Laboratories that harvest cells from litres of broth need a fixed-angle rotor for a floor centrifuge. It takes six 1-litre bottles, and one technician lifts, loads, closes and mounts it without tools. The pellet must slide into the bottle's outer bottom corner, so that the liquid pours off. Bottles are run in sixes, fours or twos. If one bursts, its litre must stay inside, and the closed rotor is then carried to a safety cabinet.

The bottle is given: 98 mm across up to 160 mm, narrowing to 74 mm at the top of its cap, at 195 mm; 1.4 kg full. So is the drive: a cone 46 mm across at its mouth, narrowing to 28 mm at 25° a side, with two 5 mm radial pins below it. Sprung pawls above it catch over a 28 mm throat, and let go when their tails are spread on the axis. Sensors read four downward-facing magnets at 35 mm radius, at 0°, 60°, 180° and 240°.

The maker builds laboratory centrifuges. Its tools open along one straight line, without slanted cores, and skilled hand work is scarce.

| Need | Target or limit |
|---|---|
| Volume | 800 a year |
| Drive's top speed | 9,000 rpm |
| Force at the bottle's bottom corner | at least 15,000 x g |
| Empty mass, with lid | at most 17 kg |
| Chamber | 460 mm across; 60 mm below and 280 mm above the cone's mouth |
| Balance | grade G2.5 |
| Closed lid | holds 80 kPa |
| Lifting by the lid | twice the loaded weight |
| Closing torque | at most 5 N m |
| Release force | at most 50 N |
| Cleaning | 70% ethanol; steam at 121 °C, lid off |
| Factory cost | €3,500 |

## Design

## What 9,000 rpm does to six litres

At 942 rad/s, ω² is 888,000 per s². A full bottle's centre runs at about 0.126 m, so it pulls 1.4 × 888,000 × 0.126 = 157 kN. In a well tilted 20°, that is 148 kN on the wall and 54 kN on the floor. Part loads pull the rotor oval. The rotor's own mass adds to the pull. Handling loads are small: the loaded rotor weighs 15.2 + 6 × 1.4 = 23.6 kg.

## Where the bottles stand

1. **Tilt: 20°.** The share of the field that drives sediment down the wall is the sine of the tilt: 0.34 here, 0.17 at 10°. A 10° rotor would reach only about 15,600 x g and would smear the pellet. At 30° the bottles must stand further out: the rotor grows to about 449 mm across and each bottle pulls some 9% harder.
2. **Radius: as tight as the bottles allow.** At 160 mm up, a well's axis is 97.5 mm from the spin axis, which leaves about 0.9 mm between neighbouring bottles. The bottom corner then runs at 194 mm, or 17,570 x g. The bore is 98.6 mm, for 0.6 mm of play.

## Holding the ring together

3. **Carbon fibre, not aluminium.** About 12.5 kg of this rotor is composite. With the same walls in aluminium (2.7 against 1.55 g/cm³) that becomes 22 kg, over the limit before any hub is added. The moulded pieces are SMC, specified as carbon fabric in epoxy at 600 MPa. The shell is insulation winding, specified as carbon tow in epoxy at 1,200 MPa. I work to a third of strength. Common glass grades of SMC break at 70 to 100 MPa, and a rotor made of them must never run at rated speed. So no batch is moulded or wound into a rotor until its test bars reach the specified strength.
4. **A wound shell takes the hoop load.** The bottles push out with 942 kN. About 11 kg of composite at a mean 0.14 m adds some 1,370 kN. Divided by 2π, that is 368 kN across one wall. The shell is 6 mm thick over about 300 mm of section: 204 MPa, if it carried everything, against 400 allowed. That is a mean; the peaks, above all with part loads, must still be calculated. A moulded skin of that thickness would have nothing left of its 200 MPa. The shell also runs under the base and holds the pressure plate against the well floors.
5. **A hollow body.** A 16 mm deck ties the wells to a 78 mm boss. Between each pair of wells it deepens into a bridge, with its underside 110 mm above the base. The chambers open downward, so a straight-opening tool forms them. The tilted wells would need slanted cores, so each is a precured liner that the body is moulded round.

## Metal where the drive grips

6. **No resin in the clamp.** Resin creeps under a bolt load in steam. The collar therefore presses an aluminium insert straight on to a 25° cone of the steel hub. The cone's apex lies in the clamping face, so the two metals grow along the joint and the preload stays. Six radial pegs of the body enter the insert's flats and keep it centred as it grows.
7. **Steel hub, not titanium.** Titanium would save under 1 kg. The mass limit doesn't need it, and the cost aim speaks against it.
8. **Finding and leaving the drive.** Twelve pointed dogs with 6 mm gaps turn the rotor into line with the 5 mm pins. The pawls climb an 8° ramp and wedge the rotor down. A button moves a rod 7 mm. After 1.5 mm of free travel it pushes a plunger 5.5 mm between the pawls' tails.

## Keeping a loose litre in

9. **One central screw.** A threaded rim would jam or slacken, for I expect the seat to stand up to 0.3 mm off in places with two or four bottles. An M16 x 2 screw draws the lid down 18.5 mm in 9.25 turns. A loose litre may push the lid up with 20 kN. The screw's thread relief, 13.2 mm outside and 6.5 inside, then carries 20,000 / 104 = 193 MPa, close to the yield of annealed 316. The screw is therefore 17-4PH, aged to yield at 1,000 MPa or more.
10. **A dished lid.** Its floor lies 29 mm below its web. Without the dish, handle and button would stand 280.5 mm above the cone's mouth, just over the limit. Bottle caps clear the web by 3.6 mm.
11. **A thick, soft rim seal.** A 4 mm EPDM cord is squeezed 0.9 mm. An oval seat may take 0.3 mm of that and the cord's own weight about 0.4, which leaves some 0.2 mm. A 2 mm cord at the same percentage would have only 0.45 mm to give in all.
12. **A lip below the seat** holds part of the spilt liquid as a ring in the body's annulus, and lets it drain back at rest.

## Made 800 times a year

- Body, liners, pressure plate, lid: compression moulded in tools that open straight; draft on the moulded walls. The wells are then bored, and body and lid clear coated.
- Shell: wound on the bonded body, cured, then turned at rim and seat, which need spare stock, and clear coated.
- Hub: turned from aged 17-4PH bar; both cones ground in one holding.
- Insert, collar, lid bush, handle stem, button: turned from 6061-T6; all but the insert are anodised. Handle: milled.
- Lid screw (aged 17-4PH), rod and plunger (17-4PH): turned. Thrust washer: PEEK rod. Springs: coiled.
- Bought: O-rings, clips, dowels, magnets, nut, spring seat, M8 balance screws.

## Building it up

1. Mould the body round insert and liners, bond the plate under it, and wind the shell.
2. Press two dowels into the hub. Drop in spring and plunger from above, and fit the plunger's circlip from below. Add magnets and balance screws.
3. Pass the hub up through the body, fit two O-rings from above, and tighten the collar.
4. Mould the lid round its bush, turn its edge, and fit rim ring and washer.
5. Build up screw, seals, stem, handle and nut. Pass the rod in from the tip; add its seal, spring seat, spring and button.
6. Pass the screw through the bush and clip it.
7. Balance and proof spin.

## Against the brief

| Target | Verdict |
|---|---|
| 800 a year | to be tested in production; tools and processes are chosen for it |
| 9,000 rpm with six, four or two bottles | missed with four: the saddles may peak near 290 MPa, against 200 allowed; six and two are to be tested in a spin pit |
| 15,000 x g | missed with four bottles: even at the 8,320 rpm that gives it, the saddles may see 290 × 15,000 / 17,570 = 248 MPa; with six or two, 17,570 by its radius, to be tested with the 9,000 rpm |
| Pellet in the corner | to be tested with broth; it slides if its friction on the bottle is under tan 20° = 0.36 |
| One technician, no tools | all works by hand; lifting 23.6 kg into the chamber, and out of it after a burst, is to be tried; the rotor can also be mounted empty and filled there |
| Drive and sensors | drawn to the given sizes; reading the magnets in the magnetic steel hub is to be tested |
| 17 kg | met as drawn: 15.2 kg, which leaves 1.8 for the stronger saddle |
| Chamber | met: 410.5 mm across, 50 mm below, 251.5 mm above |
| G2.5 | to be tested on each rotor; spare rings in two planes and three set screws allow for it |
| Burst bottle contained | to be tested, once the stress that 20 kN puts in lid and bush is worked out |
| 80 kPa | to be tested; designed for 100 |
| Lift, 463 N | met by calculation: designed for 700 N on one side of the handle, which gives about 65 MPa in the handle, where 6061-T6 yields at about 240, and at most 140 in the screw's relief under the nut, where the aged 17-4PH yields at 1,000 or more |
| 5 N m | to be tested; about 3 expected |
| 50 N | to be tested; the springs take 34, and 43 is expected with seal and pawls |
| Ethanol and steam | to be tested; body, shell and lid are clear coated |
| €3,500 | not costed; served by press tools, machine winding, the steel hub and bought seals |

Weak spots, of which I accept only the last two:

- **Part loads.** With four bottles, the saddle on top of each web may peak near 290 MPa. That is over my 200 MPa rule, though under an expected fatigue strength of 360. The proof spin must include four bottles. Shear between plies is also unproven. The saddle must be thickened or reshaped until a stress calculation with four bottles gives at most 200 MPa, which may add mass; sample webs must prove the shear.
- **Lid screw.** Screw and hub are both 17-4PH, which may gall on itself. The greased thread must still be tried for galling in the hub.
- **Hub insert.** Bare aluminium against carbon fibre can corrode in steam. It needs a glass layer between, then a steam test.
- **Steam.** The closed rotor has no pressure relief, so it must go into the autoclave open.
- **Bleach** attacks the anodised parts.

The model that follows doesn't have the stronger saddle or the insert's glass layer yet. Part loads, the insert, the lid's strength and the screw's thread hold up its release.

design.py (build123d, millimetres) builds the pieces and their assembly, and ends with product, the parts list, where each made piece names the folder of its shop programs. Its other words: bodies: what moves as one, the first standing still; joins: how the copies of a body hold; joints: a tree, each at 0 in the pose drawn; after: joints that move first; holds_by: the pair that keeps a setting, or hand, or load; loose: taken away before the rest moves; stops: copies that meet at the end of a range; couples: gears, screws, belts and cables; followers: pushed along until they touch; springs: their two ends; order: each copy with the way it comes from, and how far; show: about six seconds of the product at work; spins: how it spins; part_of: the larger machine; in_place: wound, tied or threaded where it sits; yearly: how many are made in a year; spec: the ratings, loads, sizes and flows of such a product; turn: leaves its place by turning; tolerances: datums, sizes and fits that matter, by piece.

FILE: design.py
from functools import cache
from math import cos, radians, sin, tan

from build123d import *


RPM, BOTTLE_PULL = 9000, 157000  # newtons from each bottle, filled at 1.2 g/mL

# Wells: for the maker's own 1000 mL bottle, 98 across up to 160, then narrowing to 74 at the top of its cap, at 195
WELLS, TILT, WELL_D, SAMPLE_R, WELL_ANGLE = 6, 20, 98.6, 194, 45.5
FLOOR_Z, FLOOR_ROUND, WELL_LENGTH, MOUTH_ROUND = 29.5, 16, 170, 0.8
SIN, COS, TAN = sin(radians(TILT)), cos(radians(TILT)), tan(radians(TILT))
FLOOR_R = SAMPLE_R - FLOOR_ROUND * (1 - SIN) - (WELL_D / 2 - FLOOR_ROUND) * COS
WELL = Location((FLOOR_R, 0, FLOOR_Z), (0, -TILT, 0))
LINER_WALL, DRAFT, WELL_BORED = 1.5, tan(radians(0.55)), 115

# Rotor body: a sunken deck, a sloping terrace round it, and the wall of the containment annulus
DECK_Z, DECK_R, DECK_BLEND = 142, 89, 40
TERRACE_R, TERRACE_Z, TERRACE_SLOPE = 115, 181, 26
ANNULUS_R, ANNULUS_TOP = 152, 220
DIMPLE_D, DIMPLE_DEEP, DIMPLE_R = 11, 1, 136
SIDE_WALL, TUBE_WALL, FLOOR_WALL, DECK_WALL, TERRACE_WALL, ANNULUS_WALL = 4.5, 4.2, 5.5, 16, 7, 3
FOOT_Z, BOSS_Z, BOSS_D = 12.5, 100, 78
HAUNCH_R, BRIDGE_R, BRIDGE_Z = 62, 116, 110  # the deck deepens into a bridge between each pair of wells

# Pressure plate
PLATE_WALL, CROWN_WALL, CROWN_R, CONE_R, PLATE_R = 9, 8, 44, 84, 195
BOND, CROWN_BOND = 0.15, 0.5  # glue lines: the well floors seat first
LAND_Z = 1  # a spare ring, ground for balance in the lower plane

# Wound shell, with lifting rim and lid seat
BELLY_ROUND, BAND_R, BAND_TOP = 36, 170.5, 206  # the band's outer millimetre is spare, ground for balance in the upper plane
NECK_R, NECK_LOW, NECK_HIGH = 165, 213, 226
RIM_R, RIM_Z, RIM_EDGE, RIM_FLAT_R = 171, 237, 6, 166.5
MOUTH_D, SEAT_D, SEAT_TOP, LEDGE_Z, LIP_R = 301, 297, 230, 223, 139
SEAT_LEAD, LEAD_SLOPE = 4, tan(radians(15))
SHELL_WALL, BASE_R, LIP_ROOT_Z = 6, 100, 215

# Hub insert
INSERT_D, INSERT_AF, INSERT_BORE, INSERT_H, HEX_H = 54, 55, 32, 52, 20
INSERT_Z = BOSS_Z - CROWN_WALL
CLAMP_Z = INSERT_Z + INSERT_H
PEG_D, PEG_DEEP, PEG_ANGLES = 10, 4, range(30, 360, 60)  # radial pegs keep the body centred as it grows at speed
CENTRING_D, CENTRING_SLOPE = 42, tan(radians(25))  # the cone's apex lies in the clamping face, so that heat leaves the preload alone

# Hub, from the underside of its head
HUB_Z = 50
HEAD_D, HEAD_SIDE, HEAD_TOP_D = 84, 22, 60
HEAD_H, HUB_CLAMP = INSERT_Z - 1 - HUB_Z, CLAMP_Z - HUB_Z
PIN_D, PIN_LENGTH, PIN_R, PIN_Z, SLOT_W, SLOT_DEEP = 6, 14, 12.5, HEAD_H + 4.5, 6.5, 8  # the plate's bore traps the pins
SHAFT_D = INSERT_BORE - 0.02
COLLAR_THREAD, COLLAR_PITCH, COLLAR_GRIP = 30, 1.5, 12  # M30 x 1.5
POST_D, POST_Z, POST_BORE, POST_BORE_DEEP = 27.5, 191, 18, 10
HUB_GROOVE_D, HUB_SEAL_Z = 25.2, HUB_CLAMP + 20
HUB_H = POST_Z - HUB_Z
LID_THREAD, LID_PITCH, LID_TAP_DEEP = 16, 2, 34  # M16 x 2
CODE_R, MAGNET_D, MAGNET_H, MAGNET_ANGLES = 35, 6, 3, (0, 60, 180, 240)
POCKET_D, POCKET_DEEP, PIN_HOLE = MAGNET_D + 0.1, MAGNET_H + 0.2, (PIN_D - 0.02, CENTRING_D / 2 - PIN_R + 1)
TRIM_D, TRIM_LENGTH, TRIM_ANGLES, TRIM_HOLE = 8, 12, (90, 210, 330), (6.8, 20, 8, 16)  # M8 screws, chosen by length for the last trim

# Socket for the centrifuge's own drive head: two 5 mm radial pins, a cone, and on top sprung pawls whose tails meet at the axis
DOGS, DOG_D, DOG_H, DOG_GAP, DOG_ROOT, DOG_FLANK, DOG_SLOPE = 12, 56, 13.5, 6, 0.8, 5.3, tan(radians(30))  # pointed, so that the pins turn the rotor into line
TAPER_D, THROAT_D, TAPER_SLOPE = 46, 28, tan(radians(25))  # too steep to stick
TAPER_TOP = (TAPER_D - THROAT_D) / 2 / TAPER_SLOPE
LOCK_Z, LOCK_SLOPE, PAWL_ROOM_D, PAWL_ROOM_TOP = 24, tan(radians(8)), 37, 34  # the pawls climb this ramp and wedge the rotor down
CLIP_ROOM_D, CLIP_ROOM_TOP, GUIDE_D, GUIDE_TOP = 16, 41, 8.2, 75

# Collar: a ring nut that clamps the insert on the hub's cone, and seals on deck and post
COLLAR_D, COLLAR_FLANGE, COLLAR_NECK_D, COLLAR_H, COLLAR_BORE = 68.5, 8, 49, 24, POST_D + 0.1
COLLAR_Z, COLLAR_TAP_DEEP, DECK_CORD, RECESS_D = DECK_Z + 0.3, 16, 2.5, 60.4
WRENCH_D, WRENCH_DEEP, WRENCH_R, WRENCH_ANGLES = 4.5, 4, 18.5, (20, 140, 260)

# Lid disc, from the face that sits on the ledge
LID_D, LID_EDGE_R, LID_RECESS, LID_LEAD = SEAT_D - 0.4, 138.5, 6, 0.5
LID_EDGE_H, LID_WALL, SPIGOT_R = 8.5, 8, 143  # the spigot is the lathe's grip
DISH_R, DISH_FLOOR_R, DISH_DEEP = 80, 40, 23
RIM_CORD, RIM_GROOVE_D, RIM_GROOVE_W, RIM_GROOVE_Z = 4, 290.8, 5.3, LID_EDGE_H / 2  # the cord follows the seat as two or four bottles draw it oval
BUSH_D, BUSH_FLANGE = 60, 3
BUSH_TOP_D, BUSH_WAIST_D, BUSH_H, BUSH_BORE = 40, 30, 14, POST_BORE + 0.05
BUSH_Z = LEDGE_Z - DISH_DEEP - 1

# Lid screw, from its tip
SCREW_Z, SCREW_THREAD, SCREW_H = 162.5, 17, 119
JOURNAL_D, JOURNAL_Z = POST_BORE - 0.1, 20.5  # overtightened, the journal lands in the post and spares the lid
CORD, GROOVE_W, GROOVE_D, SEAL_ZS = 1.5, 2, 15.5, (25.5, 43.5)  # the lower ring seals last, so that the lid's air escapes through the hub
CLIP_D, CLIP_H, CLIP_OUT_D = 17, 1.2, 23  # DIN 471, 18 x 1.2
CLIP_Z = BUSH_Z - SCREW_Z - CLIP_H - 0.3
WASHER_D, WASHER_BORE, WASHER_H = 28, 18.5, 1.5
FLANGE_D, FLANGE_H, FLANGE_Z = 28, 4, BUSH_Z + BUSH_H + WASHER_H - SCREW_Z
STEM_D, STEM_AF = 22, 17
NUT_THREAD, NUT_PITCH, NUT_H, NUT_RELIEF = 16, 1.5, 8, 2.5  # M16 x 1.5
SPRING_BORE, SPRING_DEEP, GLAND_D, ROD_BORE, ROD_ROOM, ROD_ROOM_DEEP = 10.2, 30, 7.5, 5.2, 6.5, 65
GUARD_D, GUARD_DEEP = 10, 3.5  # the rod's end and its clip lie inside the tip

# Handle, button and rod
BAR_LENGTH, BAR_W, CROSS_LENGTH, CROSS_W, HANDLE_H, HANDLE_ROUND, HANDLE_EDGE = 140, 19, 68, 15, 10, 14, 1
HANDLE_Z = SCREW_H - 0.5 - NUT_H - HANDLE_H
SLEEVE_H = HANDLE_Z - FLANGE_Z - FLANGE_H
EYE_L, EYE_W, EYE_ROUND = STEM_D + 0.1, STEM_AF + 0.1, 3.5
BUTTON_D, BUTTON_H, BUTTON_BORE, BUTTON_SKIRT, STROKE = 34, 21, 29, 8, 7
ROD_D, ROD_Z = 5, SCREW_Z + 0.5
ECLIP_D, ECLIP_H, ECLIP_OUT_D = 4, 0.7, 9  # DIN 6799, 4
ROD_THREAD, ROD_PITCH, ROD_GRIP, ROD_RELIEF = 4, 0.7, 8, 1.6  # M4
BUTTON_HOLE = (ROD_THREAD - ROD_PITCH, ROD_GRIP + 2.6, ROD_THREAD, ROD_GRIP + 1.3)
CEILING_Z = SCREW_Z + SCREW_H + STROKE
SPRING_D, SPRING_WIRE, SPRING_COILS, SPRING_FREE, SPRING_FITTED = 9.4, 1, 13, 53, SPRING_DEEP + STROKE - 1
TOP_Z = CEILING_Z - BUTTON_SKIRT + BUTTON_H

# Release plunger, captive in the hub, from the tip of the nose that spreads the pawls' tails
PLUNGER_D, PLUNGER_Z, NOSE_D, NOSE_H, ROD_GAP = 8, HUB_Z + LOCK_Z + 6, 1, 6, 1.5
PLUNGER_H, PLUNGER_STROKE = ROD_Z - ROD_GAP - PLUNGER_Z, STROKE - ROD_GAP
STOP_D, STOP_H, STOP_OUT_D = 7.6, 0.8, 11  # DIN 471, 8 x 0.8
STOP_Z = HUB_Z + CLIP_ROOM_TOP - STOP_H - PLUNGER_Z
RETURN_D, RETURN_WIRE, RETURN_COILS, RETURN_FREE, RETURN_FITTED = 10.5, 0.8, 9, 40, 31
KEEPER_D, KEEPER_H, KEEPER_OUT_D = 6, 0.7, 12  # DIN 6799, 6
KEEPER_Z = HUB_Z + GUIDE_TOP + RETURN_FITTED - PLUNGER_Z

LID_X, LID_Y = -303, -200
FLIP = Axis((LID_X / 2, LID_Y / 2, TOP_Z / 2), (LID_Y, -LID_X, 0))

ON_BASE = (Align.CENTER, Align.CENTER, Align.MIN)
FROM_TOP = (Align.CENTER, Align.CENTER, Align.MAX)


def section(*corners):
    """Half of a section through the axis; a corner is (r, z) or (r, z, radius)."""
    with BuildSketch(Plane.XZ) as half:
        Polygon(*[corner[:2] for corner in corners], align=None)
        for r, z, *radius in corners:
            if radius:
                fillet(half.vertices().sort_by_distance((r, z))[0], radius[0])
    return half.sketch.face()


def around(r, angles, z=0):
    return [Rot(Z=angle) * Pos(r, 0, z) for angle in angles]


def side_r(z, wall):
    """Radius of the cone that lies a wall outside the wells."""
    return FLOOR_R + (WELL_D / 2 + wall) / COS - (z - FLOOR_Z) * TAN


def side_z(r, wall):
    return (side_r(0, wall) - r) / TAN


def under_z(r, wall):
    """Height of the cone that lies a wall under the well floors."""
    return FLOOR_Z - wall / COS + (r - FLOOR_R) * TAN


def under_r(z, wall):
    return (z - under_z(0, wall)) / TAN


def belly(side, under):
    """Where those two cones meet."""
    corner = (WELL * Pos(WELL_D / 2 + side, 0, -under)).position
    return corner.X, corner.Z


def terrace_z(r):
    return TERRACE_Z + (r - TERRACE_R) * tan(radians(TERRACE_SLOPE))


def grooves(sizes):
    """Sections of the ring grooves in a shaft, each as diameter, width and the height of its middle."""
    with BuildSketch(Plane.XZ) as rooms:
        for d, width, z in sizes.values():
            with Locations((d / 2, z)):
                Rectangle(5, width, align=(Align.MIN, Align.CENTER))
    return rooms.sketch


def drilled(d, deep, thread=0, thread_deep=0):
    """Room of a drilled and perhaps tapped hole, down from z = 0."""
    tapped = [(d / 2, -thread_deep), (thread / 2, -thread_deep), (thread / 2, 0)] if thread else [(d / 2, 0)]
    with BuildPart() as hole:
        revolve(section((0, 0), (0, -deep - d / 2 / tan(radians(59))), (d / 2, -deep), *tapped), Axis.Z)
    return hole.part


@cache
def mandrel():
    """The form that body and pressure plate give to the winding."""
    under, wall_r = FLOOR_WALL + PLATE_WALL, ANNULUS_R + ANNULUS_WALL
    with BuildPart() as form:
        revolve(section((0, SHELL_WALL), (under_r(SHELL_WALL, under), SHELL_WALL, 30), (*belly(SIDE_WALL, under), BELLY_ROUND - SHELL_WALL),
                        (wall_r + 0.5, side_z(wall_r + 0.5, SIDE_WALL), 10), (wall_r, LIP_ROOT_Z), (LIP_R, ANNULUS_TOP), (0, ANNULUS_TOP)), Axis.Z)
    return form.part


@cache
def body_form():
    """The body's outside, before wells and chambers."""
    beyond = SAMPLE_R + 20
    with BuildPart() as form:
        revolve(section((0, FOOT_Z), (under_r(FOOT_Z, FLOOR_WALL), FOOT_Z), (beyond, under_z(beyond, FLOOR_WALL)), (beyond, ANNULUS_TOP), (ANNULUS_R + 0.3, ANNULUS_TOP),
                        (ANNULUS_R, terrace_z(ANNULUS_R), 4), (TERRACE_R, TERRACE_Z, 10), (DECK_R, DECK_Z, DECK_BLEND), (0, DECK_Z)), Axis.Z)
        add(mandrel(), mode=Mode.INTERSECT)
        with PolarLocations(0, WELLS, 180 / WELLS), Locations(Location((DIMPLE_R, 0, terrace_z(DIMPLE_R)), (0, -TERRACE_SLOPE, 0))):
            Cone(DIMPLE_D / 2 - DIMPLE_DEEP, DIMPLE_D / 2 + DIMPLE_DEEP, 2 * DIMPLE_DEEP, mode=Mode.SUBTRACT)
    return form.part


@cache
def chambers():
    """The hollow under the deck, round the boss and between the wells."""
    ceiling, skirt_r, eaves_r = DECK_Z - DECK_WALL, PLATE_R - 1, side_r(TERRACE_Z + 10, 0)
    with BuildPart() as housing:
        for z in (0, ANNULUS_TOP):
            with BuildSketch(Plane.XY.offset(z)):
                SlotCenterPoint((SAMPLE_R, 0), (side_r(z, 0) - WELL_D / 2 / COS - 3.5, 0), WELL_D + 2 * (TUBE_WALL + z * DRAFT))
        loft()
    with BuildPart() as room:
        revolve(section((0, 0), (skirt_r + 1, 0), (skirt_r, side_z(skirt_r, 0), 20), (eaves_r, side_z(eaves_r, 0), 2), (BRIDGE_R + 1, TERRACE_Z - TERRACE_WALL, 3),
                        (BRIDGE_R, BRIDGE_Z, 3), (DECK_R, BRIDGE_Z, 10), (HAUNCH_R, ceiling, 10),
                        (BOSS_D / 2 + 0.5, ceiling, 6), (BOSS_D / 2, BOSS_Z, 1), (0, BOSS_Z)), Axis.Z)
        with PolarLocations(0, WELLS):
            add(housing.part, mode=Mode.SUBTRACT)
    return room.part


def cup(wall, parallel):
    """A well's room about its own axis, or with a wall the outside of its liner; above a parallel length it has draft."""
    r = WELL_D / 2 + wall
    side = [(r, parallel)] if parallel else []
    with BuildPart() as room:
        revolve(section((0, -wall), (r, -wall, FLOOR_ROUND + wall), *side, (r + DRAFT * (WELL_LENGTH - parallel), WELL_LENGTH), (0, WELL_LENGTH)), Axis.Z)
    return room.part


def insert_form():
    """The hub insert's outside: a hexagon between two round ends, with a peg hole in each flat."""
    with BuildPart() as form:
        Cylinder(INSERT_D / 2, INSERT_H, align=ON_BASE)
        with BuildSketch(Plane.XY.offset((INSERT_H - HEX_H) / 2)):
            RegularPolygon(INSERT_AF / 2, 6, major_radius=False)
        extrude(amount=HEX_H)
        with Locations(around(INSERT_AF / 2, PEG_ANGLES, INSERT_H / 2)):
            add(drilled(PEG_D, PEG_DEEP), rotation=(0, 90, 0), mode=Mode.SUBTRACT)
    return form.part


def make_rotor_body():
    with BuildPart() as body:
        add(body_form())
        add(chambers(), mode=Mode.SUBTRACT)
        with PolarLocations(0, WELLS):
            add(WELL * cup(LINER_WALL, 0), mode=Mode.SUBTRACT)
        add(Pos(Z=INSERT_Z) * insert_form(), mode=Mode.SUBTRACT)
    return body.part


@cache
def make_well_liner():
    # A precured cup forms each well, in place of a slanted core in the body's mould
    with BuildPart() as liner:
        add(cup(LINER_WALL, 0))
        add(WELL.inverse() * body_form(), mode=Mode.INTERSECT)
        add(cup(0, WELL_BORED), mode=Mode.SUBTRACT)
        mouth = liner.faces(Select.LAST).filter_by(GeomType.CONE).sort_by(SortBy.AREA)[-1]
        fillet(mouth.edges().filter_by(lambda edge: edge.bounding_box().min.Z > WELL_BORED + 1), MOUTH_ROUND)
    return liner.part


def make_pressure_plate():
    bore_r, top, foot = INSERT_D / 2 + 0.1, BOSS_Z - CROWN_BOND, FOOT_Z - CROWN_BOND
    with BuildPart() as plate:
        revolve(section((bore_r, top), (bore_r + 0.15, INSERT_Z), (CROWN_R, INSERT_Z, 4), (CONE_R, SHELL_WALL), (PLATE_R, SHELL_WALL), (PLATE_R, under_z(PLATE_R, FLOOR_WALL + BOND)),
                        (under_r(foot, FLOOR_WALL + BOND), foot), (CONE_R + 5, foot, 3), (CROWN_R + 5, top, 10)), Axis.Z)
        add(mandrel(), mode=Mode.INTERSECT)
        revolve(section((CONE_R, SHELL_WALL), (CONE_R + 3, LAND_Z, 2), (BASE_R - 2, LAND_Z, 2), (BASE_R - 1, SHELL_WALL)), Axis.Z)
    return plate.part


SHELL_SIDE, SHELL_UNDER = SIDE_WALL + SHELL_WALL, FLOOR_WALL + PLATE_WALL + SHELL_WALL
SHELL_OUTSIDE = [(under_r(0, SHELL_UNDER), 0, 35), (*belly(SHELL_SIDE, SHELL_UNDER), BELLY_ROUND), (BAND_R, side_z(BAND_R, SHELL_SIDE), 20), (BAND_R, BAND_TOP, 5),
                 (NECK_R, NECK_LOW, 6), (NECK_R, NECK_HIGH, 4), (RIM_R, RIM_Z - RIM_EDGE, 1), (RIM_R, RIM_Z - 1.5, 1), (RIM_FLAT_R, RIM_Z)]
SHELL_MOUTH = [(MOUTH_D / 2, RIM_Z, 0.5), (MOUTH_D / 2, SEAT_TOP + SEAT_LEAD + 1), (SEAT_D / 2 + SEAT_LEAD * LEAD_SLOPE, SEAT_TOP + SEAT_LEAD),
               (SEAT_D / 2, SEAT_TOP), (SEAT_D / 2, LEDGE_Z), (LIP_R, LEDGE_Z, 1), (LIP_R, ANNULUS_TOP)]


def make_shell():
    with BuildPart() as shell:
        revolve(section((BASE_R, 0, 2), *SHELL_OUTSIDE, *SHELL_MOUTH, (BASE_R, ANNULUS_TOP)), Axis.Z)
        add(mandrel(), mode=Mode.SUBTRACT)
    return shell.part


def on_cone(d, apex):
    """Where the centring cone has this diameter."""
    return d / 2, apex - d / 2 / CENTRING_SLOPE


INSERT_INSIDE = [(CENTRING_D / 2 + 0.5, 0), on_cone(CENTRING_D + 1, INSERT_H), on_cone(INSERT_BORE + 1, INSERT_H),
                 (INSERT_BORE / 2 + 0.5, INSERT_H / 2), (INSERT_BORE / 2, INSERT_H / 2 + 1)]


def make_hub_insert():
    with BuildPart() as insert:
        add(insert_form())
        revolve(section((0, 0), *INSERT_INSIDE, (INSERT_BORE / 2, INSERT_H - 1), (INSERT_BORE / 2 + 1, INSERT_H), (0, INSERT_H)), Axis.Z, mode=Mode.SUBTRACT)
        Box(INSERT_AF, SLOT_W, SLOT_DEEP, align=ON_BASE, mode=Mode.SUBTRACT)
    return insert.part


HUB_HEAD = [(DOG_D / 2, -DOG_H), (DOG_D / 2, 0, 0.5), (HEAD_D / 2 - 0.5, 0), (HEAD_D / 2, 0.5), (HEAD_D / 2, HEAD_SIDE), (HEAD_TOP_D / 2, HEAD_H), (CENTRING_D / 2, HEAD_H, 1)]
HUB_SEAT = [on_cone(CENTRING_D, HUB_CLAMP), on_cone(SHAFT_D, HUB_CLAMP), (SHAFT_D / 2, HUB_CLAMP - 6)]
HUB_POST = [(COLLAR_THREAD / 2, HUB_CLAMP - 4), (COLLAR_THREAD / 2, HUB_CLAMP + COLLAR_GRIP - 1), (POST_D / 2, HUB_CLAMP + COLLAR_GRIP),
            (POST_D / 2, HUB_H - 0.3), (POST_D / 2 - 0.3, HUB_H)]
HUB_MOUTH = [(POST_BORE / 2 + 1, HUB_H), (POST_BORE / 2, HUB_H - 2), (POST_BORE / 2, HUB_H - POST_BORE_DEEP)]
HUB_TAPER = [(TAPER_D / 2, 0), (THROAT_D / 2, TAPER_TOP), (THROAT_D / 2, LOCK_Z)]
HUB_ENTRY = [(TAPER_D / 2 + 1.5, -DOG_H), (TAPER_D / 2 + 0.5, 1 - DOG_H), (TAPER_D / 2 + 0.5, -0.5)]
RAMP_TOP = LOCK_Z + (PAWL_ROOM_D - THROAT_D) / 2 * LOCK_SLOPE
HUB_GROOVES = {"thread relief": (COLLAR_THREAD - 2.2, 4, HUB_CLAMP - 2), "O-ring groove": (HUB_GROOVE_D, GROOVE_W, HUB_SEAL_Z)}


def make_hub():
    point = DOG_H - DOG_ROOT - DOG_FLANK
    with BuildPart() as gap:
        with BuildSketch(Plane.YZ):
            Polygon((0, -DOG_ROOT), (0, -DOG_H), (DOG_GAP / 2 + point * DOG_SLOPE, -DOG_H), (DOG_GAP / 2, point - DOG_H), (DOG_GAP / 2, -DOG_ROOT), align=None)
            mirror(about=Plane.YZ)
        extrude(amount=DOG_D / 2 + 1)
    with BuildPart() as hub:
        revolve(section(*HUB_HEAD, *HUB_SEAT, *HUB_POST, *HUB_MOUTH, (0, HUB_H - POST_BORE_DEEP), (0, PAWL_ROOM_TOP),
                        (PAWL_ROOM_D / 2, PAWL_ROOM_TOP), (PAWL_ROOM_D / 2, RAMP_TOP), *HUB_TAPER[::-1], *HUB_ENTRY[::-1]), Axis.Z)
        revolve(grooves(HUB_GROOVES), Axis.Z, mode=Mode.SUBTRACT)
        with PolarLocations(0, DOGS):
            add(gap.part, mode=Mode.SUBTRACT)
        Cylinder(CLIP_ROOM_D / 2, CLIP_ROOM_TOP, align=ON_BASE, mode=Mode.SUBTRACT)
        with Locations((0, 0, HUB_H)):
            Hole(GUIDE_D / 2)
            Hole((LID_THREAD - LID_PITCH) / 2, HUB_H - GUIDE_TOP)
            Hole(LID_THREAD / 2, LID_TAP_DEEP)
        with Locations(around(CENTRING_D / 2, (0, 180), PIN_Z)):
            add(drilled(*PIN_HOLE), rotation=(0, 90, 0), mode=Mode.SUBTRACT)
        with Locations(around(CODE_R, TRIM_ANGLES)):
            add(drilled(*TRIM_HOLE), rotation=(180, 0, 0), mode=Mode.SUBTRACT)
        with Locations(around(CODE_R, MAGNET_ANGLES)):
            Cylinder(POCKET_D / 2, POCKET_DEEP, align=ON_BASE, mode=Mode.SUBTRACT)
    return hub.part


PLUNGER_NOSE, PLUNGER_TOP = [(NOSE_D / 2, 0), (PLUNGER_D / 2, NOSE_H)], [(PLUNGER_D / 2, PLUNGER_H - 1), (PLUNGER_D / 2 - 1, PLUNGER_H)]
STOP_GROOVE = {"circlip groove": (STOP_D, STOP_H + 0.1, STOP_Z + STOP_H / 2)}
KEEPER_GROOVE = {"clip groove": (KEEPER_D, KEEPER_H + 0.05, KEEPER_Z + KEEPER_H / 2)}


def make_release_plunger():
    with BuildPart() as plunger:
        revolve(section((0, 0), *PLUNGER_NOSE, *PLUNGER_TOP, (0, PLUNGER_H)), Axis.Z)
        revolve(grooves(STOP_GROOVE | KEEPER_GROOVE), Axis.Z, mode=Mode.SUBTRACT)
    return plunger.part


COLLAR_OUTSIDE = [(COLLAR_D / 2 - 0.5, 0), (COLLAR_D / 2, 0.5), (COLLAR_D / 2, COLLAR_FLANGE, 1.5), (COLLAR_NECK_D / 2, COLLAR_FLANGE, 3), (COLLAR_NECK_D / 2, COLLAR_H, 2)]
COLLAR_CORE, RECESS_DEEP = COLLAR_THREAD - COLLAR_PITCH, CLAMP_Z - COLLAR_Z
COLLAR_INSIDE = [(RECESS_D / 2, 0), (RECESS_D / 2, RECESS_DEEP), (COLLAR_CORE / 2, RECESS_DEEP), (COLLAR_CORE / 2, COLLAR_TAP_DEEP + 2.5),
                 (COLLAR_BORE / 2, COLLAR_TAP_DEEP + 4), (COLLAR_BORE / 2, COLLAR_H)]


def make_collar():
    with BuildPart() as collar:
        revolve(section(*COLLAR_OUTSIDE, *COLLAR_INSIDE[::-1]), Axis.Z)
        Cylinder(COLLAR_THREAD / 2, COLLAR_TAP_DEEP, align=ON_BASE, mode=Mode.SUBTRACT)
        with Locations(around(WRENCH_R, WRENCH_ANGLES, COLLAR_H)):
            add(drilled(WRENCH_D, WRENCH_DEEP), mode=Mode.SUBTRACT)
    return collar.part


BUSH_OUTSIDE = [(BUSH_D / 2 - 0.5, 0), (BUSH_D / 2, 0.5), (BUSH_D / 2, BUSH_FLANGE), (BUSH_WAIST_D / 2, BUSH_FLANGE), (BUSH_WAIST_D / 2, BUSH_H - BUSH_FLANGE),
                (BUSH_TOP_D / 2, BUSH_H - BUSH_FLANGE), (BUSH_TOP_D / 2, BUSH_H - 0.5), (BUSH_TOP_D / 2 - 0.5, BUSH_H)]
BUSH_MOUTH = [(BUSH_BORE / 2 + 0.6, BUSH_H), (BUSH_BORE / 2, BUSH_H - 1.5)]


def make_lid_bush():
    with BuildPart() as bush:
        revolve(section(*BUSH_OUTSIDE, *BUSH_MOUTH, (BUSH_BORE / 2, 0)), Axis.Z)
    return bush.part


def lid_form():
    """A dished web with a thick edge."""
    r, top, floor = LID_D / 2, LID_RECESS + LID_WALL, -DISH_DEEP
    with BuildPart() as form:
        revolve(section((0, floor), (DISH_FLOOR_R, floor, 25), (DISH_R, LID_RECESS, 50), (LID_EDGE_R - 3, LID_RECESS, 3), (LID_EDGE_R, 0, 0.5), (r - LID_LEAD, 0), (r, LID_LEAD),
                        (r, LID_EDGE_H), (SPIGOT_R + 0.1, LID_EDGE_H), (SPIGOT_R, top, 0.5), (DISH_R - 2, top, 50),
                        (DISH_FLOOR_R + 6, floor + BUSH_H - 2, 20), (0, floor + BUSH_H - 2)), Axis.Z)
    return form.part


def bush_room():
    with BuildPart() as room:
        revolve(section((0, 0), *BUSH_OUTSIDE, (0, BUSH_H)), Axis.Z)
    return Pos(Z=BUSH_Z - LEDGE_Z) * room.part


LID_GROOVES = {"O-ring groove": (RIM_GROOVE_D, RIM_GROOVE_W, RIM_GROOVE_Z)}


def make_lid():
    with BuildPart() as lid:
        add(lid_form())
        revolve(grooves(LID_GROOVES), Axis.Z, mode=Mode.SUBTRACT)
        add(bush_room(), mode=Mode.SUBTRACT)
    return lid.part


STEM_TOP, FLATS_Z = HANDLE_Z + HANDLE_H - NUT_RELIEF, HANDLE_Z - 1
SCREW_LOWER = [(LID_THREAD / 2 - 1.3, 0), (LID_THREAD / 2, 1.3), (LID_THREAD / 2, JOURNAL_Z), (JOURNAL_D / 2 - 0.5, JOURNAL_Z),
               (JOURNAL_D / 2, JOURNAL_Z + 0.8), (JOURNAL_D / 2, FLANGE_Z), (FLANGE_D / 2, FLANGE_Z)]
SCREW_UPPER = [(FLANGE_D / 2, FLANGE_Z + FLANGE_H), (STEM_D / 2 - 0.05, FLANGE_Z + FLANGE_H), (STEM_D / 2 - 0.05, STEM_TOP - 0.5), (STEM_D / 2 - 0.55, STEM_TOP),
               (NUT_THREAD / 2, STEM_TOP), (NUT_THREAD / 2, SCREW_H - 1), (NUT_THREAD / 2 - 1, SCREW_H)]
JOURNAL_GROOVES = {"lid thread relief": (LID_THREAD - 2.8, JOURNAL_Z - SCREW_THREAD, (JOURNAL_Z + SCREW_THREAD) / 2), "post O-ring groove": (GROOVE_D, GROOVE_W, SEAL_ZS[0]),
                   "circlip groove": (CLIP_D, CLIP_H + 0.1, CLIP_Z + CLIP_H / 2), "bush O-ring groove": (GROOVE_D, GROOVE_W, SEAL_ZS[1])}
STEM_GROOVES = {"nut thread relief": (NUT_THREAD - 2, NUT_RELIEF, STEM_TOP + NUT_RELIEF / 2)}


def make_lid_screw():
    with BuildPart() as screw:
        revolve(section((0, 0), *SCREW_LOWER, *SCREW_UPPER, (0, SCREW_H)), Axis.Z)
        revolve(grooves(JOURNAL_GROOVES | STEM_GROOVES), Axis.Z, mode=Mode.SUBTRACT)
        with Locations([Rot(Z=angle) * Pos(0, STEM_AF / 2, FLATS_Z) for angle in (0, 180)]):
            Box(STEM_D, STEM_D, HANDLE_H, align=(Align.CENTER, Align.MIN, Align.MIN), mode=Mode.SUBTRACT)
        with Locations((0, 0, SCREW_H)):
            Hole(ROD_BORE / 2)
            Hole(SPRING_BORE / 2, SPRING_DEEP)
            Hole(GLAND_D / 2, SPRING_DEEP + GROOVE_W)
        add(drilled(ROD_ROOM, ROD_ROOM_DEEP), rotation=(180, 0, 0), mode=Mode.SUBTRACT)
        Cylinder(GUARD_D / 2, GUARD_DEEP, align=ON_BASE, mode=Mode.SUBTRACT)
    return screw.part


def ring(outer, bore, height):
    with BuildPart() as part:
        Cylinder(outer / 2, height, align=ON_BASE)
        Hole(bore / 2)
    return part.part


def make_thrust_washer():
    return ring(WASHER_D, WASHER_BORE, WASHER_H)


def make_handle_stem():
    with BuildPart() as stem:
        Cylinder(FLANGE_D / 2, SLEEVE_H, align=ON_BASE)
        Hole(STEM_D / 2)
        chamfer(stem.edges().filter_by(GeomType.CIRCLE), 0.5)
    return stem.part


def handle_outline():
    with BuildSketch() as cross:
        SlotOverall(BAR_LENGTH, BAR_W)
        SlotOverall(CROSS_LENGTH, CROSS_W, rotation=90)
        fillet(cross.vertices().sort_by_distance((0, 0))[:4], HANDLE_ROUND)
    return cross.sketch


def make_handle():
    with BuildPart() as handle:
        extrude(handle_outline(), HANDLE_H)
        chamfer(handle.edges().filter_by(Plane.XY), HANDLE_EDGE)
        with BuildSketch():
            RectangleRounded(EYE_L, EYE_W, EYE_ROUND)
        extrude(amount=HANDLE_H, mode=Mode.SUBTRACT)
    return handle.part


BUTTON_OUTSIDE = [(BUTTON_D / 2, 0, 1), (BUTTON_D / 2, BUTTON_H, 2)]


def make_button():
    with BuildPart() as button:
        revolve(section((0, BUTTON_SKIRT), (BUTTON_BORE / 2, BUTTON_SKIRT), (BUTTON_BORE / 2, 0), *BUTTON_OUTSIDE, (0, BUTTON_H)), Axis.Z)
        with Locations((0, 0, BUTTON_SKIRT)):
            add(drilled(*BUTTON_HOLE), rotation=(180, 0, 0), mode=Mode.SUBTRACT)
    return button.part


ROD_SHOULDER, ECLIP_Z = CEILING_Z - ROD_Z, SCREW_Z + GUARD_DEEP - ECLIP_H - ROD_Z
ROD_TOP = [(ROD_D / 2, ROD_SHOULDER - 1), (ROD_D / 2 - 0.25, ROD_SHOULDER), (ROD_THREAD / 2, ROD_SHOULDER),
           (ROD_THREAD / 2, ROD_SHOULDER + ROD_GRIP - 0.5), (ROD_THREAD / 2 - 0.5, ROD_SHOULDER + ROD_GRIP)]
ECLIP_GROOVE = {"clip groove": (ECLIP_D, ECLIP_H + 0.05, ECLIP_Z + ECLIP_H / 2)}
ROD_GROOVE = {"thread relief": (ROD_THREAD - 1, ROD_RELIEF, ROD_SHOULDER + ROD_RELIEF / 2)}


def make_push_rod():
    with BuildPart() as rod:
        revolve(section((0, 0), (ROD_D / 2 - 1, 0), (ROD_D / 2, 1), *ROD_TOP, (0, ROD_SHOULDER + ROD_GRIP)), Axis.Z)
        revolve(grooves(ECLIP_GROOVE | ROD_GROOVE), Axis.Z, mode=Mode.SUBTRACT)
    return rod.part


def make_button_spring():
    return ring(SPRING_D, SPRING_D - 2 * SPRING_WIRE, SPRING_FITTED)


def make_plunger_spring():
    return ring(RETURN_D, RETURN_D - 2 * RETURN_WIRE, RETURN_FITTED)


def o_ring(bore, cord):
    with BuildPart() as seal:
        Torus((bore + cord) / 2, cord / 2)
    return seal.part


def open_clip(outer, bore, height, gap):
    with BuildPart() as clip:
        add(ring(outer, bore, height))
        Box(outer, gap, height, align=(Align.MIN, Align.CENTER, Align.MIN), mode=Mode.SUBTRACT)
    return clip.part


def pin(d, length, edge):
    with BuildPart() as part:
        Cylinder(d / 2, length, align=ON_BASE)
        chamfer(part.edges().filter_by(GeomType.CIRCLE), edge)
    return part.part


def set_screw(d, length, key):
    with BuildPart() as screw:
        Cylinder(d / 2, length, align=FROM_TOP)
        with BuildSketch():
            RegularPolygon(key / 2, 6, major_radius=False)
        extrude(amount=-0.8 * key, mode=Mode.SUBTRACT)
    return screw.part


def thin_nut():
    with BuildPart() as nut:
        with BuildSketch():
            RegularPolygon(1.5 * NUT_THREAD / 2, 6, major_radius=False)
        extrude(amount=NUT_H)
        Hole(NUT_THREAD / 2)
    return nut.part

ROTOR = Rot(Z=WELL_ANGLE)
HUB = ROTOR * Pos(Z=HUB_Z)
PLUNGER = Pos(Z=PLUNGER_Z)
LID = Pos(LID_X, LID_Y, TOP_Z) * Location((0, 0, 0), FLIP.direction, 180)
SCREW = LID * Pos(Z=SCREW_Z)
UNDER = Rot(X=180)

if __name__ == "__main__":
    assembly = Compound(children=[
        ROTOR * make_rotor_body(),  # Rotor body-1
        *[ROTOR * place * WELL * make_well_liner() for place in PolarLocations(0, WELLS)],  # Well liner
        ROTOR * make_pressure_plate(),  # Pressure plate-1
        ROTOR * make_shell(),  # Shell-1
        ROTOR * Pos(Z=INSERT_Z) * make_hub_insert(),  # Hub insert-1
        HUB * make_hub(),  # Hub-1
        HUB * Pos(Z=HUB_SEAL_Z) * o_ring(HUB_GROOVE_D, CORD),  # Hub O-ring-1
        *[HUB * place * Rot(Y=90) * pin(PIN_D, PIN_LENGTH, 0.6) for place in around(PIN_R, (0, 180), PIN_Z)],  # Drive pin
        *[HUB * place * UNDER * set_screw(TRIM_D, TRIM_LENGTH, 4) for place in around(CODE_R, TRIM_ANGLES, 0.5)],  # Balance screw, thread lock
        *[HUB * place * pin(MAGNET_D, MAGNET_H, 0.2) for place in around(CODE_R, MAGNET_ANGLES, 0.15)],  # Code magnet
        PLUNGER * make_release_plunger(),  # Release plunger-1
        PLUNGER * Pos(Z=KEEPER_Z) * open_clip(KEEPER_OUT_D, KEEPER_D, KEEPER_H, 5.3),  # Plunger clip-1
        PLUNGER * Pos(Z=STOP_Z) * open_clip(STOP_OUT_D, STOP_D, STOP_H, 1),  # Plunger circlip-1
        HUB * Pos(Z=GUIDE_TOP) * make_plunger_spring(),  # Plunger spring-1
        Pos(Z=(DECK_Z + CLAMP_Z) / 2) * o_ring(INSERT_D, DECK_CORD),  # Deck O-ring-1
        Pos(Z=COLLAR_Z) * make_collar(),  # Collar-1
        LID * Pos(Z=LEDGE_Z) * make_lid(),  # Lid-1
        LID * Pos(Z=BUSH_Z) * make_lid_bush(),  # Lid bush-1
        LID * Pos(Z=LEDGE_Z + RIM_GROOVE_Z) * o_ring(RIM_GROOVE_D, RIM_CORD),  # Rim O-ring-1
        LID * Pos(Z=BUSH_Z + BUSH_H) * make_thrust_washer(),  # Thrust washer-1
        SCREW * make_lid_screw(),  # Lid screw-1
        *[SCREW * Pos(Z=z) * o_ring(GROOVE_D, CORD) for z in SEAL_ZS],  # Screw O-ring
        SCREW * Pos(Z=CLIP_Z) * open_clip(CLIP_OUT_D, CLIP_D, CLIP_H, 2),  # Circlip-1
        SCREW * Pos(Z=FLANGE_Z + FLANGE_H) * make_handle_stem(),  # Handle stem-1
        SCREW * Pos(Z=HANDLE_Z) * make_handle(),  # Handle-1
        SCREW * Pos(Z=HANDLE_Z + HANDLE_H) * thin_nut(),  # Handle nut, thread lock-1
        SCREW * Pos(Z=SCREW_H - SPRING_DEEP - GROOVE_W / 2) * o_ring(ROD_D, CORD),  # Rod O-ring-1
        SCREW * Pos(Z=SCREW_H - SPRING_DEEP) * ring(10, 5.3, 1),  # Spring seat-1
        LID * Pos(Z=CEILING_Z - SPRING_FITTED) * make_button_spring(),  # Button spring-1
        LID * Pos(Z=ROD_Z) * make_push_rod(),  # Push rod-1
        LID * Pos(Z=ROD_Z + ECLIP_Z) * open_clip(ECLIP_OUT_D, ECLIP_D, ECLIP_H, 3.4),  # Rod clip-1
        LID * Pos(Z=CEILING_Z - BUTTON_SKIRT) * make_button(),  # Button-1
    ])


def made(folder, material, finish, *threads):
    return {"folder": folder, "material": material, "finish": finish, "threads": list(threads)}


def thread(male, d, pitch, z0, z1):
    return {"male": male, "d": d, "pitch": pitch, "from": [0, 0, z0], "to": [0, 0, z1]}


def on_lid(x, z):
    return (LID * Pos(x, 0, z)).position


def copies(name, count):
    return [f"{name}-{n + 1}" for n in range(count)]


CARBON = "#1d1d20 paint"  # a clear coat over black fibre
BLUE, FKM = "#1aa3c4 anodised aluminium", {"material": "rubber FKM", "finish": "black rubber"}
UP, DOWN, CELSIUS = [0, 0, 1], [0, 0, -1], [-10, 121]
MOULDED_IN = ["Hub insert-1", *copies("Well liner", WELLS)]

# The lid is turned over on to the rotor, and its screw draws it down on to the ledge
LID_ON, LID_DRAW = {"lid.turn": 180}, POST_Z - POST_BORE_DEEP - SCREW_Z
TIGHT = 360 * LID_DRAW / LID_PITCH
ON_BAR = on_lid(BAR_LENGTH / 2 - BAR_W, SCREW_Z + HANDLE_Z + HANDLE_H / 2)
LID_DRAG = [["Screw O-ring-2", "Lid bush-1"], ["Thrust washer-1", "Lid screw-1"], "grease"]

product = {
    "name": "Fixed-angle centrifuge rotor, 6 x 1000 mL",
    "yearly": 800,
    "part_of": "floor centrifuge",
    "pieces": {
        "Rotor body": made("rotor_body", "SMC", CARBON),
        "Well liner": made("well_liner", "SMC", "#1d1d20 plastic"),
        "Pressure plate": made("pressure_plate", "SMC", "black plastic"),
        "Shell": made("shell", "insulation winding", CARBON),
        "Hub insert": made("hub_insert", "aluminium 6061-T6", "aluminium"),
        "Hub": made("hub", "stainless steel 17-4PH", "stainless steel", thread(True, COLLAR_THREAD, COLLAR_PITCH, HUB_CLAMP, HUB_CLAMP + COLLAR_GRIP),
                    thread(False, LID_THREAD, LID_PITCH, HUB_H - LID_TAP_DEEP, HUB_H - POST_BORE_DEEP)),
        "Release plunger": made("release_plunger", "stainless steel 17-4PH", "stainless steel"),
        "Plunger spring": made("plunger_spring", "stainless steel 304", "stainless steel"),
        # Collar and button go on with thread lock
        "Collar": made("collar", "aluminium 6061-T6", BLUE, thread(False, COLLAR_THREAD, COLLAR_PITCH, RECESS_DEEP, COLLAR_TAP_DEEP)),
        "Lid": made("lid", "SMC", CARBON),
        "Lid bush": made("lid_bush", "aluminium 6061-T6", "#4a4a4c anodised aluminium"),
        "Thrust washer": made("thrust_washer", "PEEK", "#c8b89a plastic"),
        "Lid screw": made("lid_screw", "stainless steel 17-4PH", "stainless steel", thread(True, LID_THREAD, LID_PITCH, 0, SCREW_THREAD),
                          thread(True, NUT_THREAD, NUT_PITCH, HANDLE_Z + HANDLE_H, SCREW_H)),
        "Handle stem": made("handle_stem", "aluminium 6061-T6", BLUE),
        "Handle": made("handle", "aluminium 6061-T6", BLUE),
        "Button": made("button", "aluminium 6061-T6", "#1a1a1a anodised aluminium", thread(False, ROD_THREAD, ROD_PITCH, BUTTON_SKIRT, BUTTON_SKIRT + BUTTON_HOLE[3])),
        "Push rod": made("push_rod", "stainless steel 17-4PH", "stainless steel", thread(True, ROD_THREAD, ROD_PITCH, ROD_SHOULDER + ROD_RELIEF, ROD_SHOULDER + ROD_GRIP)),
        "Button spring": made("button_spring", "stainless steel 304", "stainless steel"),
        "Hub O-ring": {"bought": "ORING 25x1.5", **FKM},
        "Deck O-ring": {"bought": "ORING 54x2.5", **FKM},
        "Rim O-ring": {"bought": "ORING 285x4", "material": "rubber EPDM", "finish": "black rubber"},  # 60 Shore A, with silicone grease; drawn as it sits, stretched 2% into its groove
        "Screw O-ring": {"bought": "ORING 15.5x1.5", **FKM},
        "Rod O-ring": {"bought": "ORING 5x1.5", **FKM},
        "Drive pin": {"bought": "ISO2338 6x14", "material": "stainless steel 304"},
        "Plunger clip": {"bought": "DIN6799 6", "material": "stainless spring steel 301"},
        "Plunger circlip": {"bought": "circlip DIN 471 8 x 0.8", "material": "stainless spring steel 301", "finish": "stainless steel", "grams": 0.2},
        "Balance screw, thread lock": {"bought": "ISO4026 M8x12", "material": "stainless steel 316"},
        "Code magnet": {"bought": "MAGNET 6x3", "material": "magnet SmCo"},
        "Circlip": {"bought": "circlip DIN 471 18 x 1.2", "material": "stainless spring steel 301", "finish": "stainless steel", "grams": 1.5},
        "Handle nut, thread lock": {"bought": "ISO4035 M16x1.5", "material": "stainless steel 316"},
        "Spring seat": {"bought": "ISO7089 M5", "material": "stainless steel 316"},
        "Rod clip": {"bought": "DIN6799 4", "material": "stainless spring steel 301"},
    },
    "bodies": {
        "rotor": ["Rotor body-1"],
        "lid": ["Lid-1", "Lid bush-1", "Rim O-ring-1", "Thrust washer-1"],
        "handle": ["Lid screw-1", *copies("Screw O-ring", 2), "Circlip-1", "Handle stem-1", "Handle-1", "Handle nut, thread lock-1",
                   "Rod O-ring-1", "Spring seat-1", "Button spring-1"],
        "button": ["Button-1", "Push rod-1", "Rod clip-1"],
        "plunger": ["Release plunger-1", "Plunger clip-1", "Plunger circlip-1"],
    },
    "joins": [
        *[["Rotor body-1", name, "overmould"] for name in MOULDED_IN], ["Lid-1", "Lid bush-1", "overmould"],
        ["Pressure plate-1", "Rotor body-1", "glue"],
        # The shell is wound on wet, and its own resin bonds it
        ["Shell-1", "Rotor body-1", "glue"], ["Shell-1", "Pressure plate-1", "glue"],
        *[[name, "Hub-1", "press"] for name in copies("Drive pin", 2)], *[[name, "Hub-1", "glue"] for name in copies("Code magnet", 4)],
        ["Circlip-1", "Lid screw-1", "snap"], ["Plunger circlip-1", "Release plunger-1", "snap"],
    ],
    "joints": [
        # The lid is a free piece that two hands turn over until its screw meets the post's thread; no pivot guides it
        {"name": "lid", "type": "turn-slide", "on": "rotor", "moves": "lid", "at": FLIP.position + (0, 0, LID_DRAW / 2), "axis": UP, "about": FLIP.direction,
         "range": {"slide": [-LID_DRAW, 0], "turn": [0, 180]}, "loose": True, "holds_by": "hand"},
        # Tight, the screw is also held by its thread's friction under the lid's spring-back
        {"name": "handle", "type": "hinge", "on": "lid", "moves": "handle", "at": on_lid(0, BUSH_Z), "axis": UP, "range": [0, TIGHT], "after": LID_ON,
         "holds_by": ["Screw O-ring-2", "Lid bush-1"]},
        {"name": "button", "type": "slide", "on": "handle", "moves": "button", "at": on_lid(0, CEILING_Z), "axis": UP, "after": {**LID_ON, "handle": TIGHT}, "range": [0, STROKE]},
        {"name": "plunger", "type": "slide", "on": "rotor", "moves": "plunger", "at": [0, 0, HUB_Z + GUIDE_TOP], "axis": DOWN, "range": [0, PLUNGER_STROKE]},
    ],
    # The lid screw runs in the post, right-handed, and draws the lid down
    "couples": [{"follows": "lid.slide", "drive": "handle", "ratio": -LID_PITCH / 360, "between": ["Hub-1", "Lid screw-1"]}],
    "followers": [{"joint": "plunger", "between": ["Release plunger-1", "Push rod-1"], "toward": -1}],
    # The centrifuge's drive spins it, by the hub's cone and dogs and only with the lid on
    "spins": {"axis": UP, "at": [0, 0, 0]},
    "stops": [{"joint": "handle", "at": TIGHT, "between": ["Lid-1", "Shell-1"]}, {"joint": "plunger", "at": 0, "between": ["Plunger circlip-1", "Hub-1"]},
              {"joint": "button", "at": 0, "between": ["Rod clip-1", "Lid screw-1"]}, {"joint": "button", "at": STROKE, "between": ["Button-1", "Lid screw-1"]}],
    "springs": [{"copy": "Button spring-1", "from": ["handle", on_lid(0, CEILING_Z - SPRING_FITTED)], "to": ["button", on_lid(0, CEILING_Z)]},
                {"copy": "Plunger spring-1", "from": ["rotor", [0, 0, HUB_Z + GUIDE_TOP]], "to": ["plunger", [0, 0, PLUNGER_Z + KEEPER_Z]]}],
    "order": [
        {"put": MOULDED_IN},
        # Body and lid are moulded round their inserts, not slid over them
        {"put": ["Rotor body-1"], "from": UP, "travel": 150},
        {"put": ["Pressure plate-1"], "from": DOWN, "travel": 100},
        {"put": ["Shell-1"], "in_place": "wound"},
        {"group": "hub", "steps": [
            {"put": ["Hub-1"]},
            *[{"put": [name], "from": (ROTOR * Pos(way, 0)).position, "travel": 30} for name, way in zip(copies("Drive pin", 2), (1, -1))],
            {"put": ["Plunger spring-1"], "from": UP, "travel": 70},
            {"group": "plunger", "steps": [{"put": ["Release plunger-1"]}, {"put": ["Plunger clip-1"], "from": [-1, 0, 0], "travel": 15}]},
            {"put": ["@plunger"], "from": UP, "travel": 115},
            {"put": ["Plunger circlip-1"], "from": DOWN, "travel": 60},
            {"put": copies("Code magnet", 4), "from": DOWN, "travel": 10},
            {"put": copies("Balance screw, thread lock", 3), "from": DOWN, "travel": 15}]},
        {"put": ["@hub"], "from": DOWN, "travel": 200},
        {"put": ["Deck O-ring-1", "Hub O-ring-1"], "from": UP, "travel": 100},
        {"put": ["Collar-1"], "from": UP, "travel": 100},
        {"group": "lid", "steps": [
            {"put": ["Lid bush-1"]},
            {"put": ["Lid-1"], "from": UP, "travel": 40},
            {"put": ["Rim O-ring-1"], "from": UP, "travel": 10},
            {"put": ["Thrust washer-1"], "from": DOWN, "travel": 30},
            {"group": "handle", "steps": [
                {"put": ["Lid screw-1"]},
                {"put": copies("Screw O-ring", 2), "from": UP, "travel": 45},
                {"put": ["Handle stem-1"], "from": DOWN, "travel": 70},
                {"put": ["Handle-1"], "from": DOWN, "travel": 25},
                {"put": ["Handle nut, thread lock-1"], "from": DOWN, "travel": 15},
                {"group": "rod", "steps": [{"put": ["Push rod-1"]}, {"put": ["Rod clip-1"], "from": on_lid(-1, 0) - on_lid(0, 0), "travel": 15}]},
                {"put": ["@rod"], "from": UP, "travel": 140},
                {"put": ["Rod O-ring-1"], "from": DOWN, "travel": 50},
                {"put": ["Spring seat-1"], "from": DOWN, "travel": 50},
                {"put": ["Button spring-1"], "from": DOWN, "travel": 50},
                {"put": ["Button-1"], "from": DOWN, "travel": 20}]},
            {"put": ["@handle"], "from": DOWN, "travel": 90},
            {"put": ["Circlip-1"], "from": UP, "travel": 45}]},
        {"put": ["@lid"], "from": UP, "travel": 100},
    ],
    "tolerances": {
        # Each cone bears on 80% of its taper gauge; the hub's throat is ground with the drive cone, and gives its axis
        "Hub": {"general": "ISO 2768-fH", "datums": [[0, -CODE_R, 0], [0, THROAT_D / 2, LOCK_Z - 2]],
                "features": [{"at": [0, (TAPER_D + THROAT_D) / 4, TAPER_TOP / 2], "size": [-0.01, 0.01], "ra": 0.4},
                             {"at": [0, THROAT_D / 2, LOCK_Z - 2], "size": "H6", "position": 0.01, "ra": 0.4},
                             {"at": [0, *on_cone(CENTRING_D - 4, HUB_CLAMP)], "position": 0.01, "ra": 0.4},
                             {"at": [0, SHAFT_D / 2, HUB_CLAMP - 15], "size": "h6", "position": 0.01, "ra": 0.4},
                             {"at": [0, POST_BORE / 2, HUB_H - 5], "size": "H8", "position": 0.05, "ra": 0.8}]},
        "Hub insert": {"general": "ISO 2768-fH", "datums": [[0, INSERT_D / 2 - 5, INSERT_H], [0, INSERT_BORE / 2, INSERT_H - 15]],
                       "features": [{"at": [0, INSERT_BORE / 2, INSERT_H - 15], "size": "H7", "ra": 0.8},
                                    {"at": [0, *on_cone(CENTRING_D - 4, INSERT_H)], "position": 0.02, "ra": 0.8},
                                    *[{"at": [INSERT_D / 2 - 3, side * SLOT_W / 2, SLOT_DEEP / 2], "place": 0.05} for side in (1, -1)]]},
        "Shell": {"datums": [[0, LIP_R + 5, LEDGE_Z]], "features": [{"at": [0, SEAT_D / 2, LEDGE_Z + RIM_GROOVE_Z], "size": "JS8", "ra": 0.8}]},
        "Lid": {"datums": [[0, LID_EDGE_R + 5, 0], [0, LID_D / 2, LID_EDGE_H - 1]],
                "features": [{"at": [0, LID_D / 2, LID_EDGE_H - 1], "size": "js9"}, {"at": [0, RIM_GROOVE_D / 2, RIM_GROOVE_Z], "size": [0, 0.1], "position": 0.05, "ra": 0.8}]},
    },
    "spec": {
        "rpm": RPM, "rcf": 17568, "grams": 15200, "size": [None, None, RIM_Z], "range_c": CELSIUS, "celsius": CELSIUS, "use": "wet",
        "meets": ["water", "ethanol", "autoclave"],
        "wetted": ["Rotor body-1", *copies("Well liner", WELLS), "Shell-1", "Lid-1", "Lid bush-1", "Lid screw-1", "Rim O-ring-1", "Collar-1", "Hub-1"],
        # The closed rotor hangs from the handle and holds the pressure; each bottle presses on the whole outer wall and floor of its well, on top of the rotor's own spin
        "loads": [{"on": "Handle-1", "newtons": 700, "way": DOWN, "at": on_lid(BAR_LENGTH / 4, SCREW_Z + HANDLE_Z)}, {"joint": "handle", "newton_metres": 5}, {"in": "Lid-1", "bar": 1},
                  *[{"on": name, "newtons": BOTTLE_PULL, "way": (ROTOR * place * Pos(1, 0)).position, "at": (ROTOR * place * WELL * Pos(WELL_D / 2, 0, WELL_BORED / 2)).position}
                    for name, place in zip(copies("Well liner", WELLS), PolarLocations(0, WELLS))]],
        "acts": [
            {"act": "lift", "mate": "bench", "grip": "Shell-1", "at": [RIM_R, 0, RIM_Z - RIM_EDGE], "curve": [[0, 135], [300, 135]], "source": "worked"},
            {"act": "load a bottle", "mate": "1000 mL bottle", "hold": "Shell-1", "curve": [[0, -11], [150, -11]], "source": "worked"},
            {"act": "pick up the lid", "joint": "lid.turn", "from": 0, "to": 180, "grip": "Lid-1", "at": on_lid(LID_D / 2, LEDGE_Z + LID_EDGE_H / 2),
             "curve": [[0, 13], [25, 14], [115, 0], [180, -13]], "source": "worked"},
            {"act": "rotor lid", "joint": "handle", "from": 0, "to": TIGHT, "grip": "Handle-1", "at": ON_BAR, "hold": "Shell-1", "by": LID_DRAG,
             "curve": [[0, 150], [TIGHT - 1170, 200], [TIGHT - 630, 1900], [TIGHT - 270, 800], [TIGHT - 45, 1300], [TIGHT, 3000]], "source": "worked"},
            {"act": "set on the drive", "mate": "drive cone", "grip": "Handle-1", "curve": [[0, -220], [DOG_H + PAWL_ROOM_TOP, -220]], "source": "worked"},
            {"act": "press the release button", "joint": "button", "from": 0, "to": STROKE, "grip": "Button-1", "at": on_lid(0, TOP_Z), "hold": "Handle-1",
             "by": ["Button spring-1", "Plunger spring-1", ["Rod O-ring-1", "Push rod-1"], "the drive's pawls"],
             "curve": [[0, 20], [ROD_GAP, 22], [ROD_GAP + 0.5, 31], [STROKE, 43]], "source": "worked"},
            {"act": "rotor lid", "joint": "handle", "from": TIGHT, "to": 0, "grip": "Handle-1", "at": ON_BAR, "hold": "Shell-1", "by": LID_DRAG,
             "curve": [[TIGHT, 2000], [TIGHT - 90, 800], [TIGHT - 540, 700], [TIGHT - 900, 200], [0, 150]], "source": "worked"},
            {"act": "draw a bottle", "mate": "1000 mL bottle", "hold": "Shell-1", "curve": [[0, 14], [150, 13]], "source": "worked"},
        ],
    },
    "show": [{"move": LID_ON, "seconds": 1.8}, {"move": {"handle": TIGHT}, "seconds": 1.8}, {"move": {"spin": 1080}, "seconds": 2}, {"move": {"button": STROKE}, "seconds": 0.5}],
}
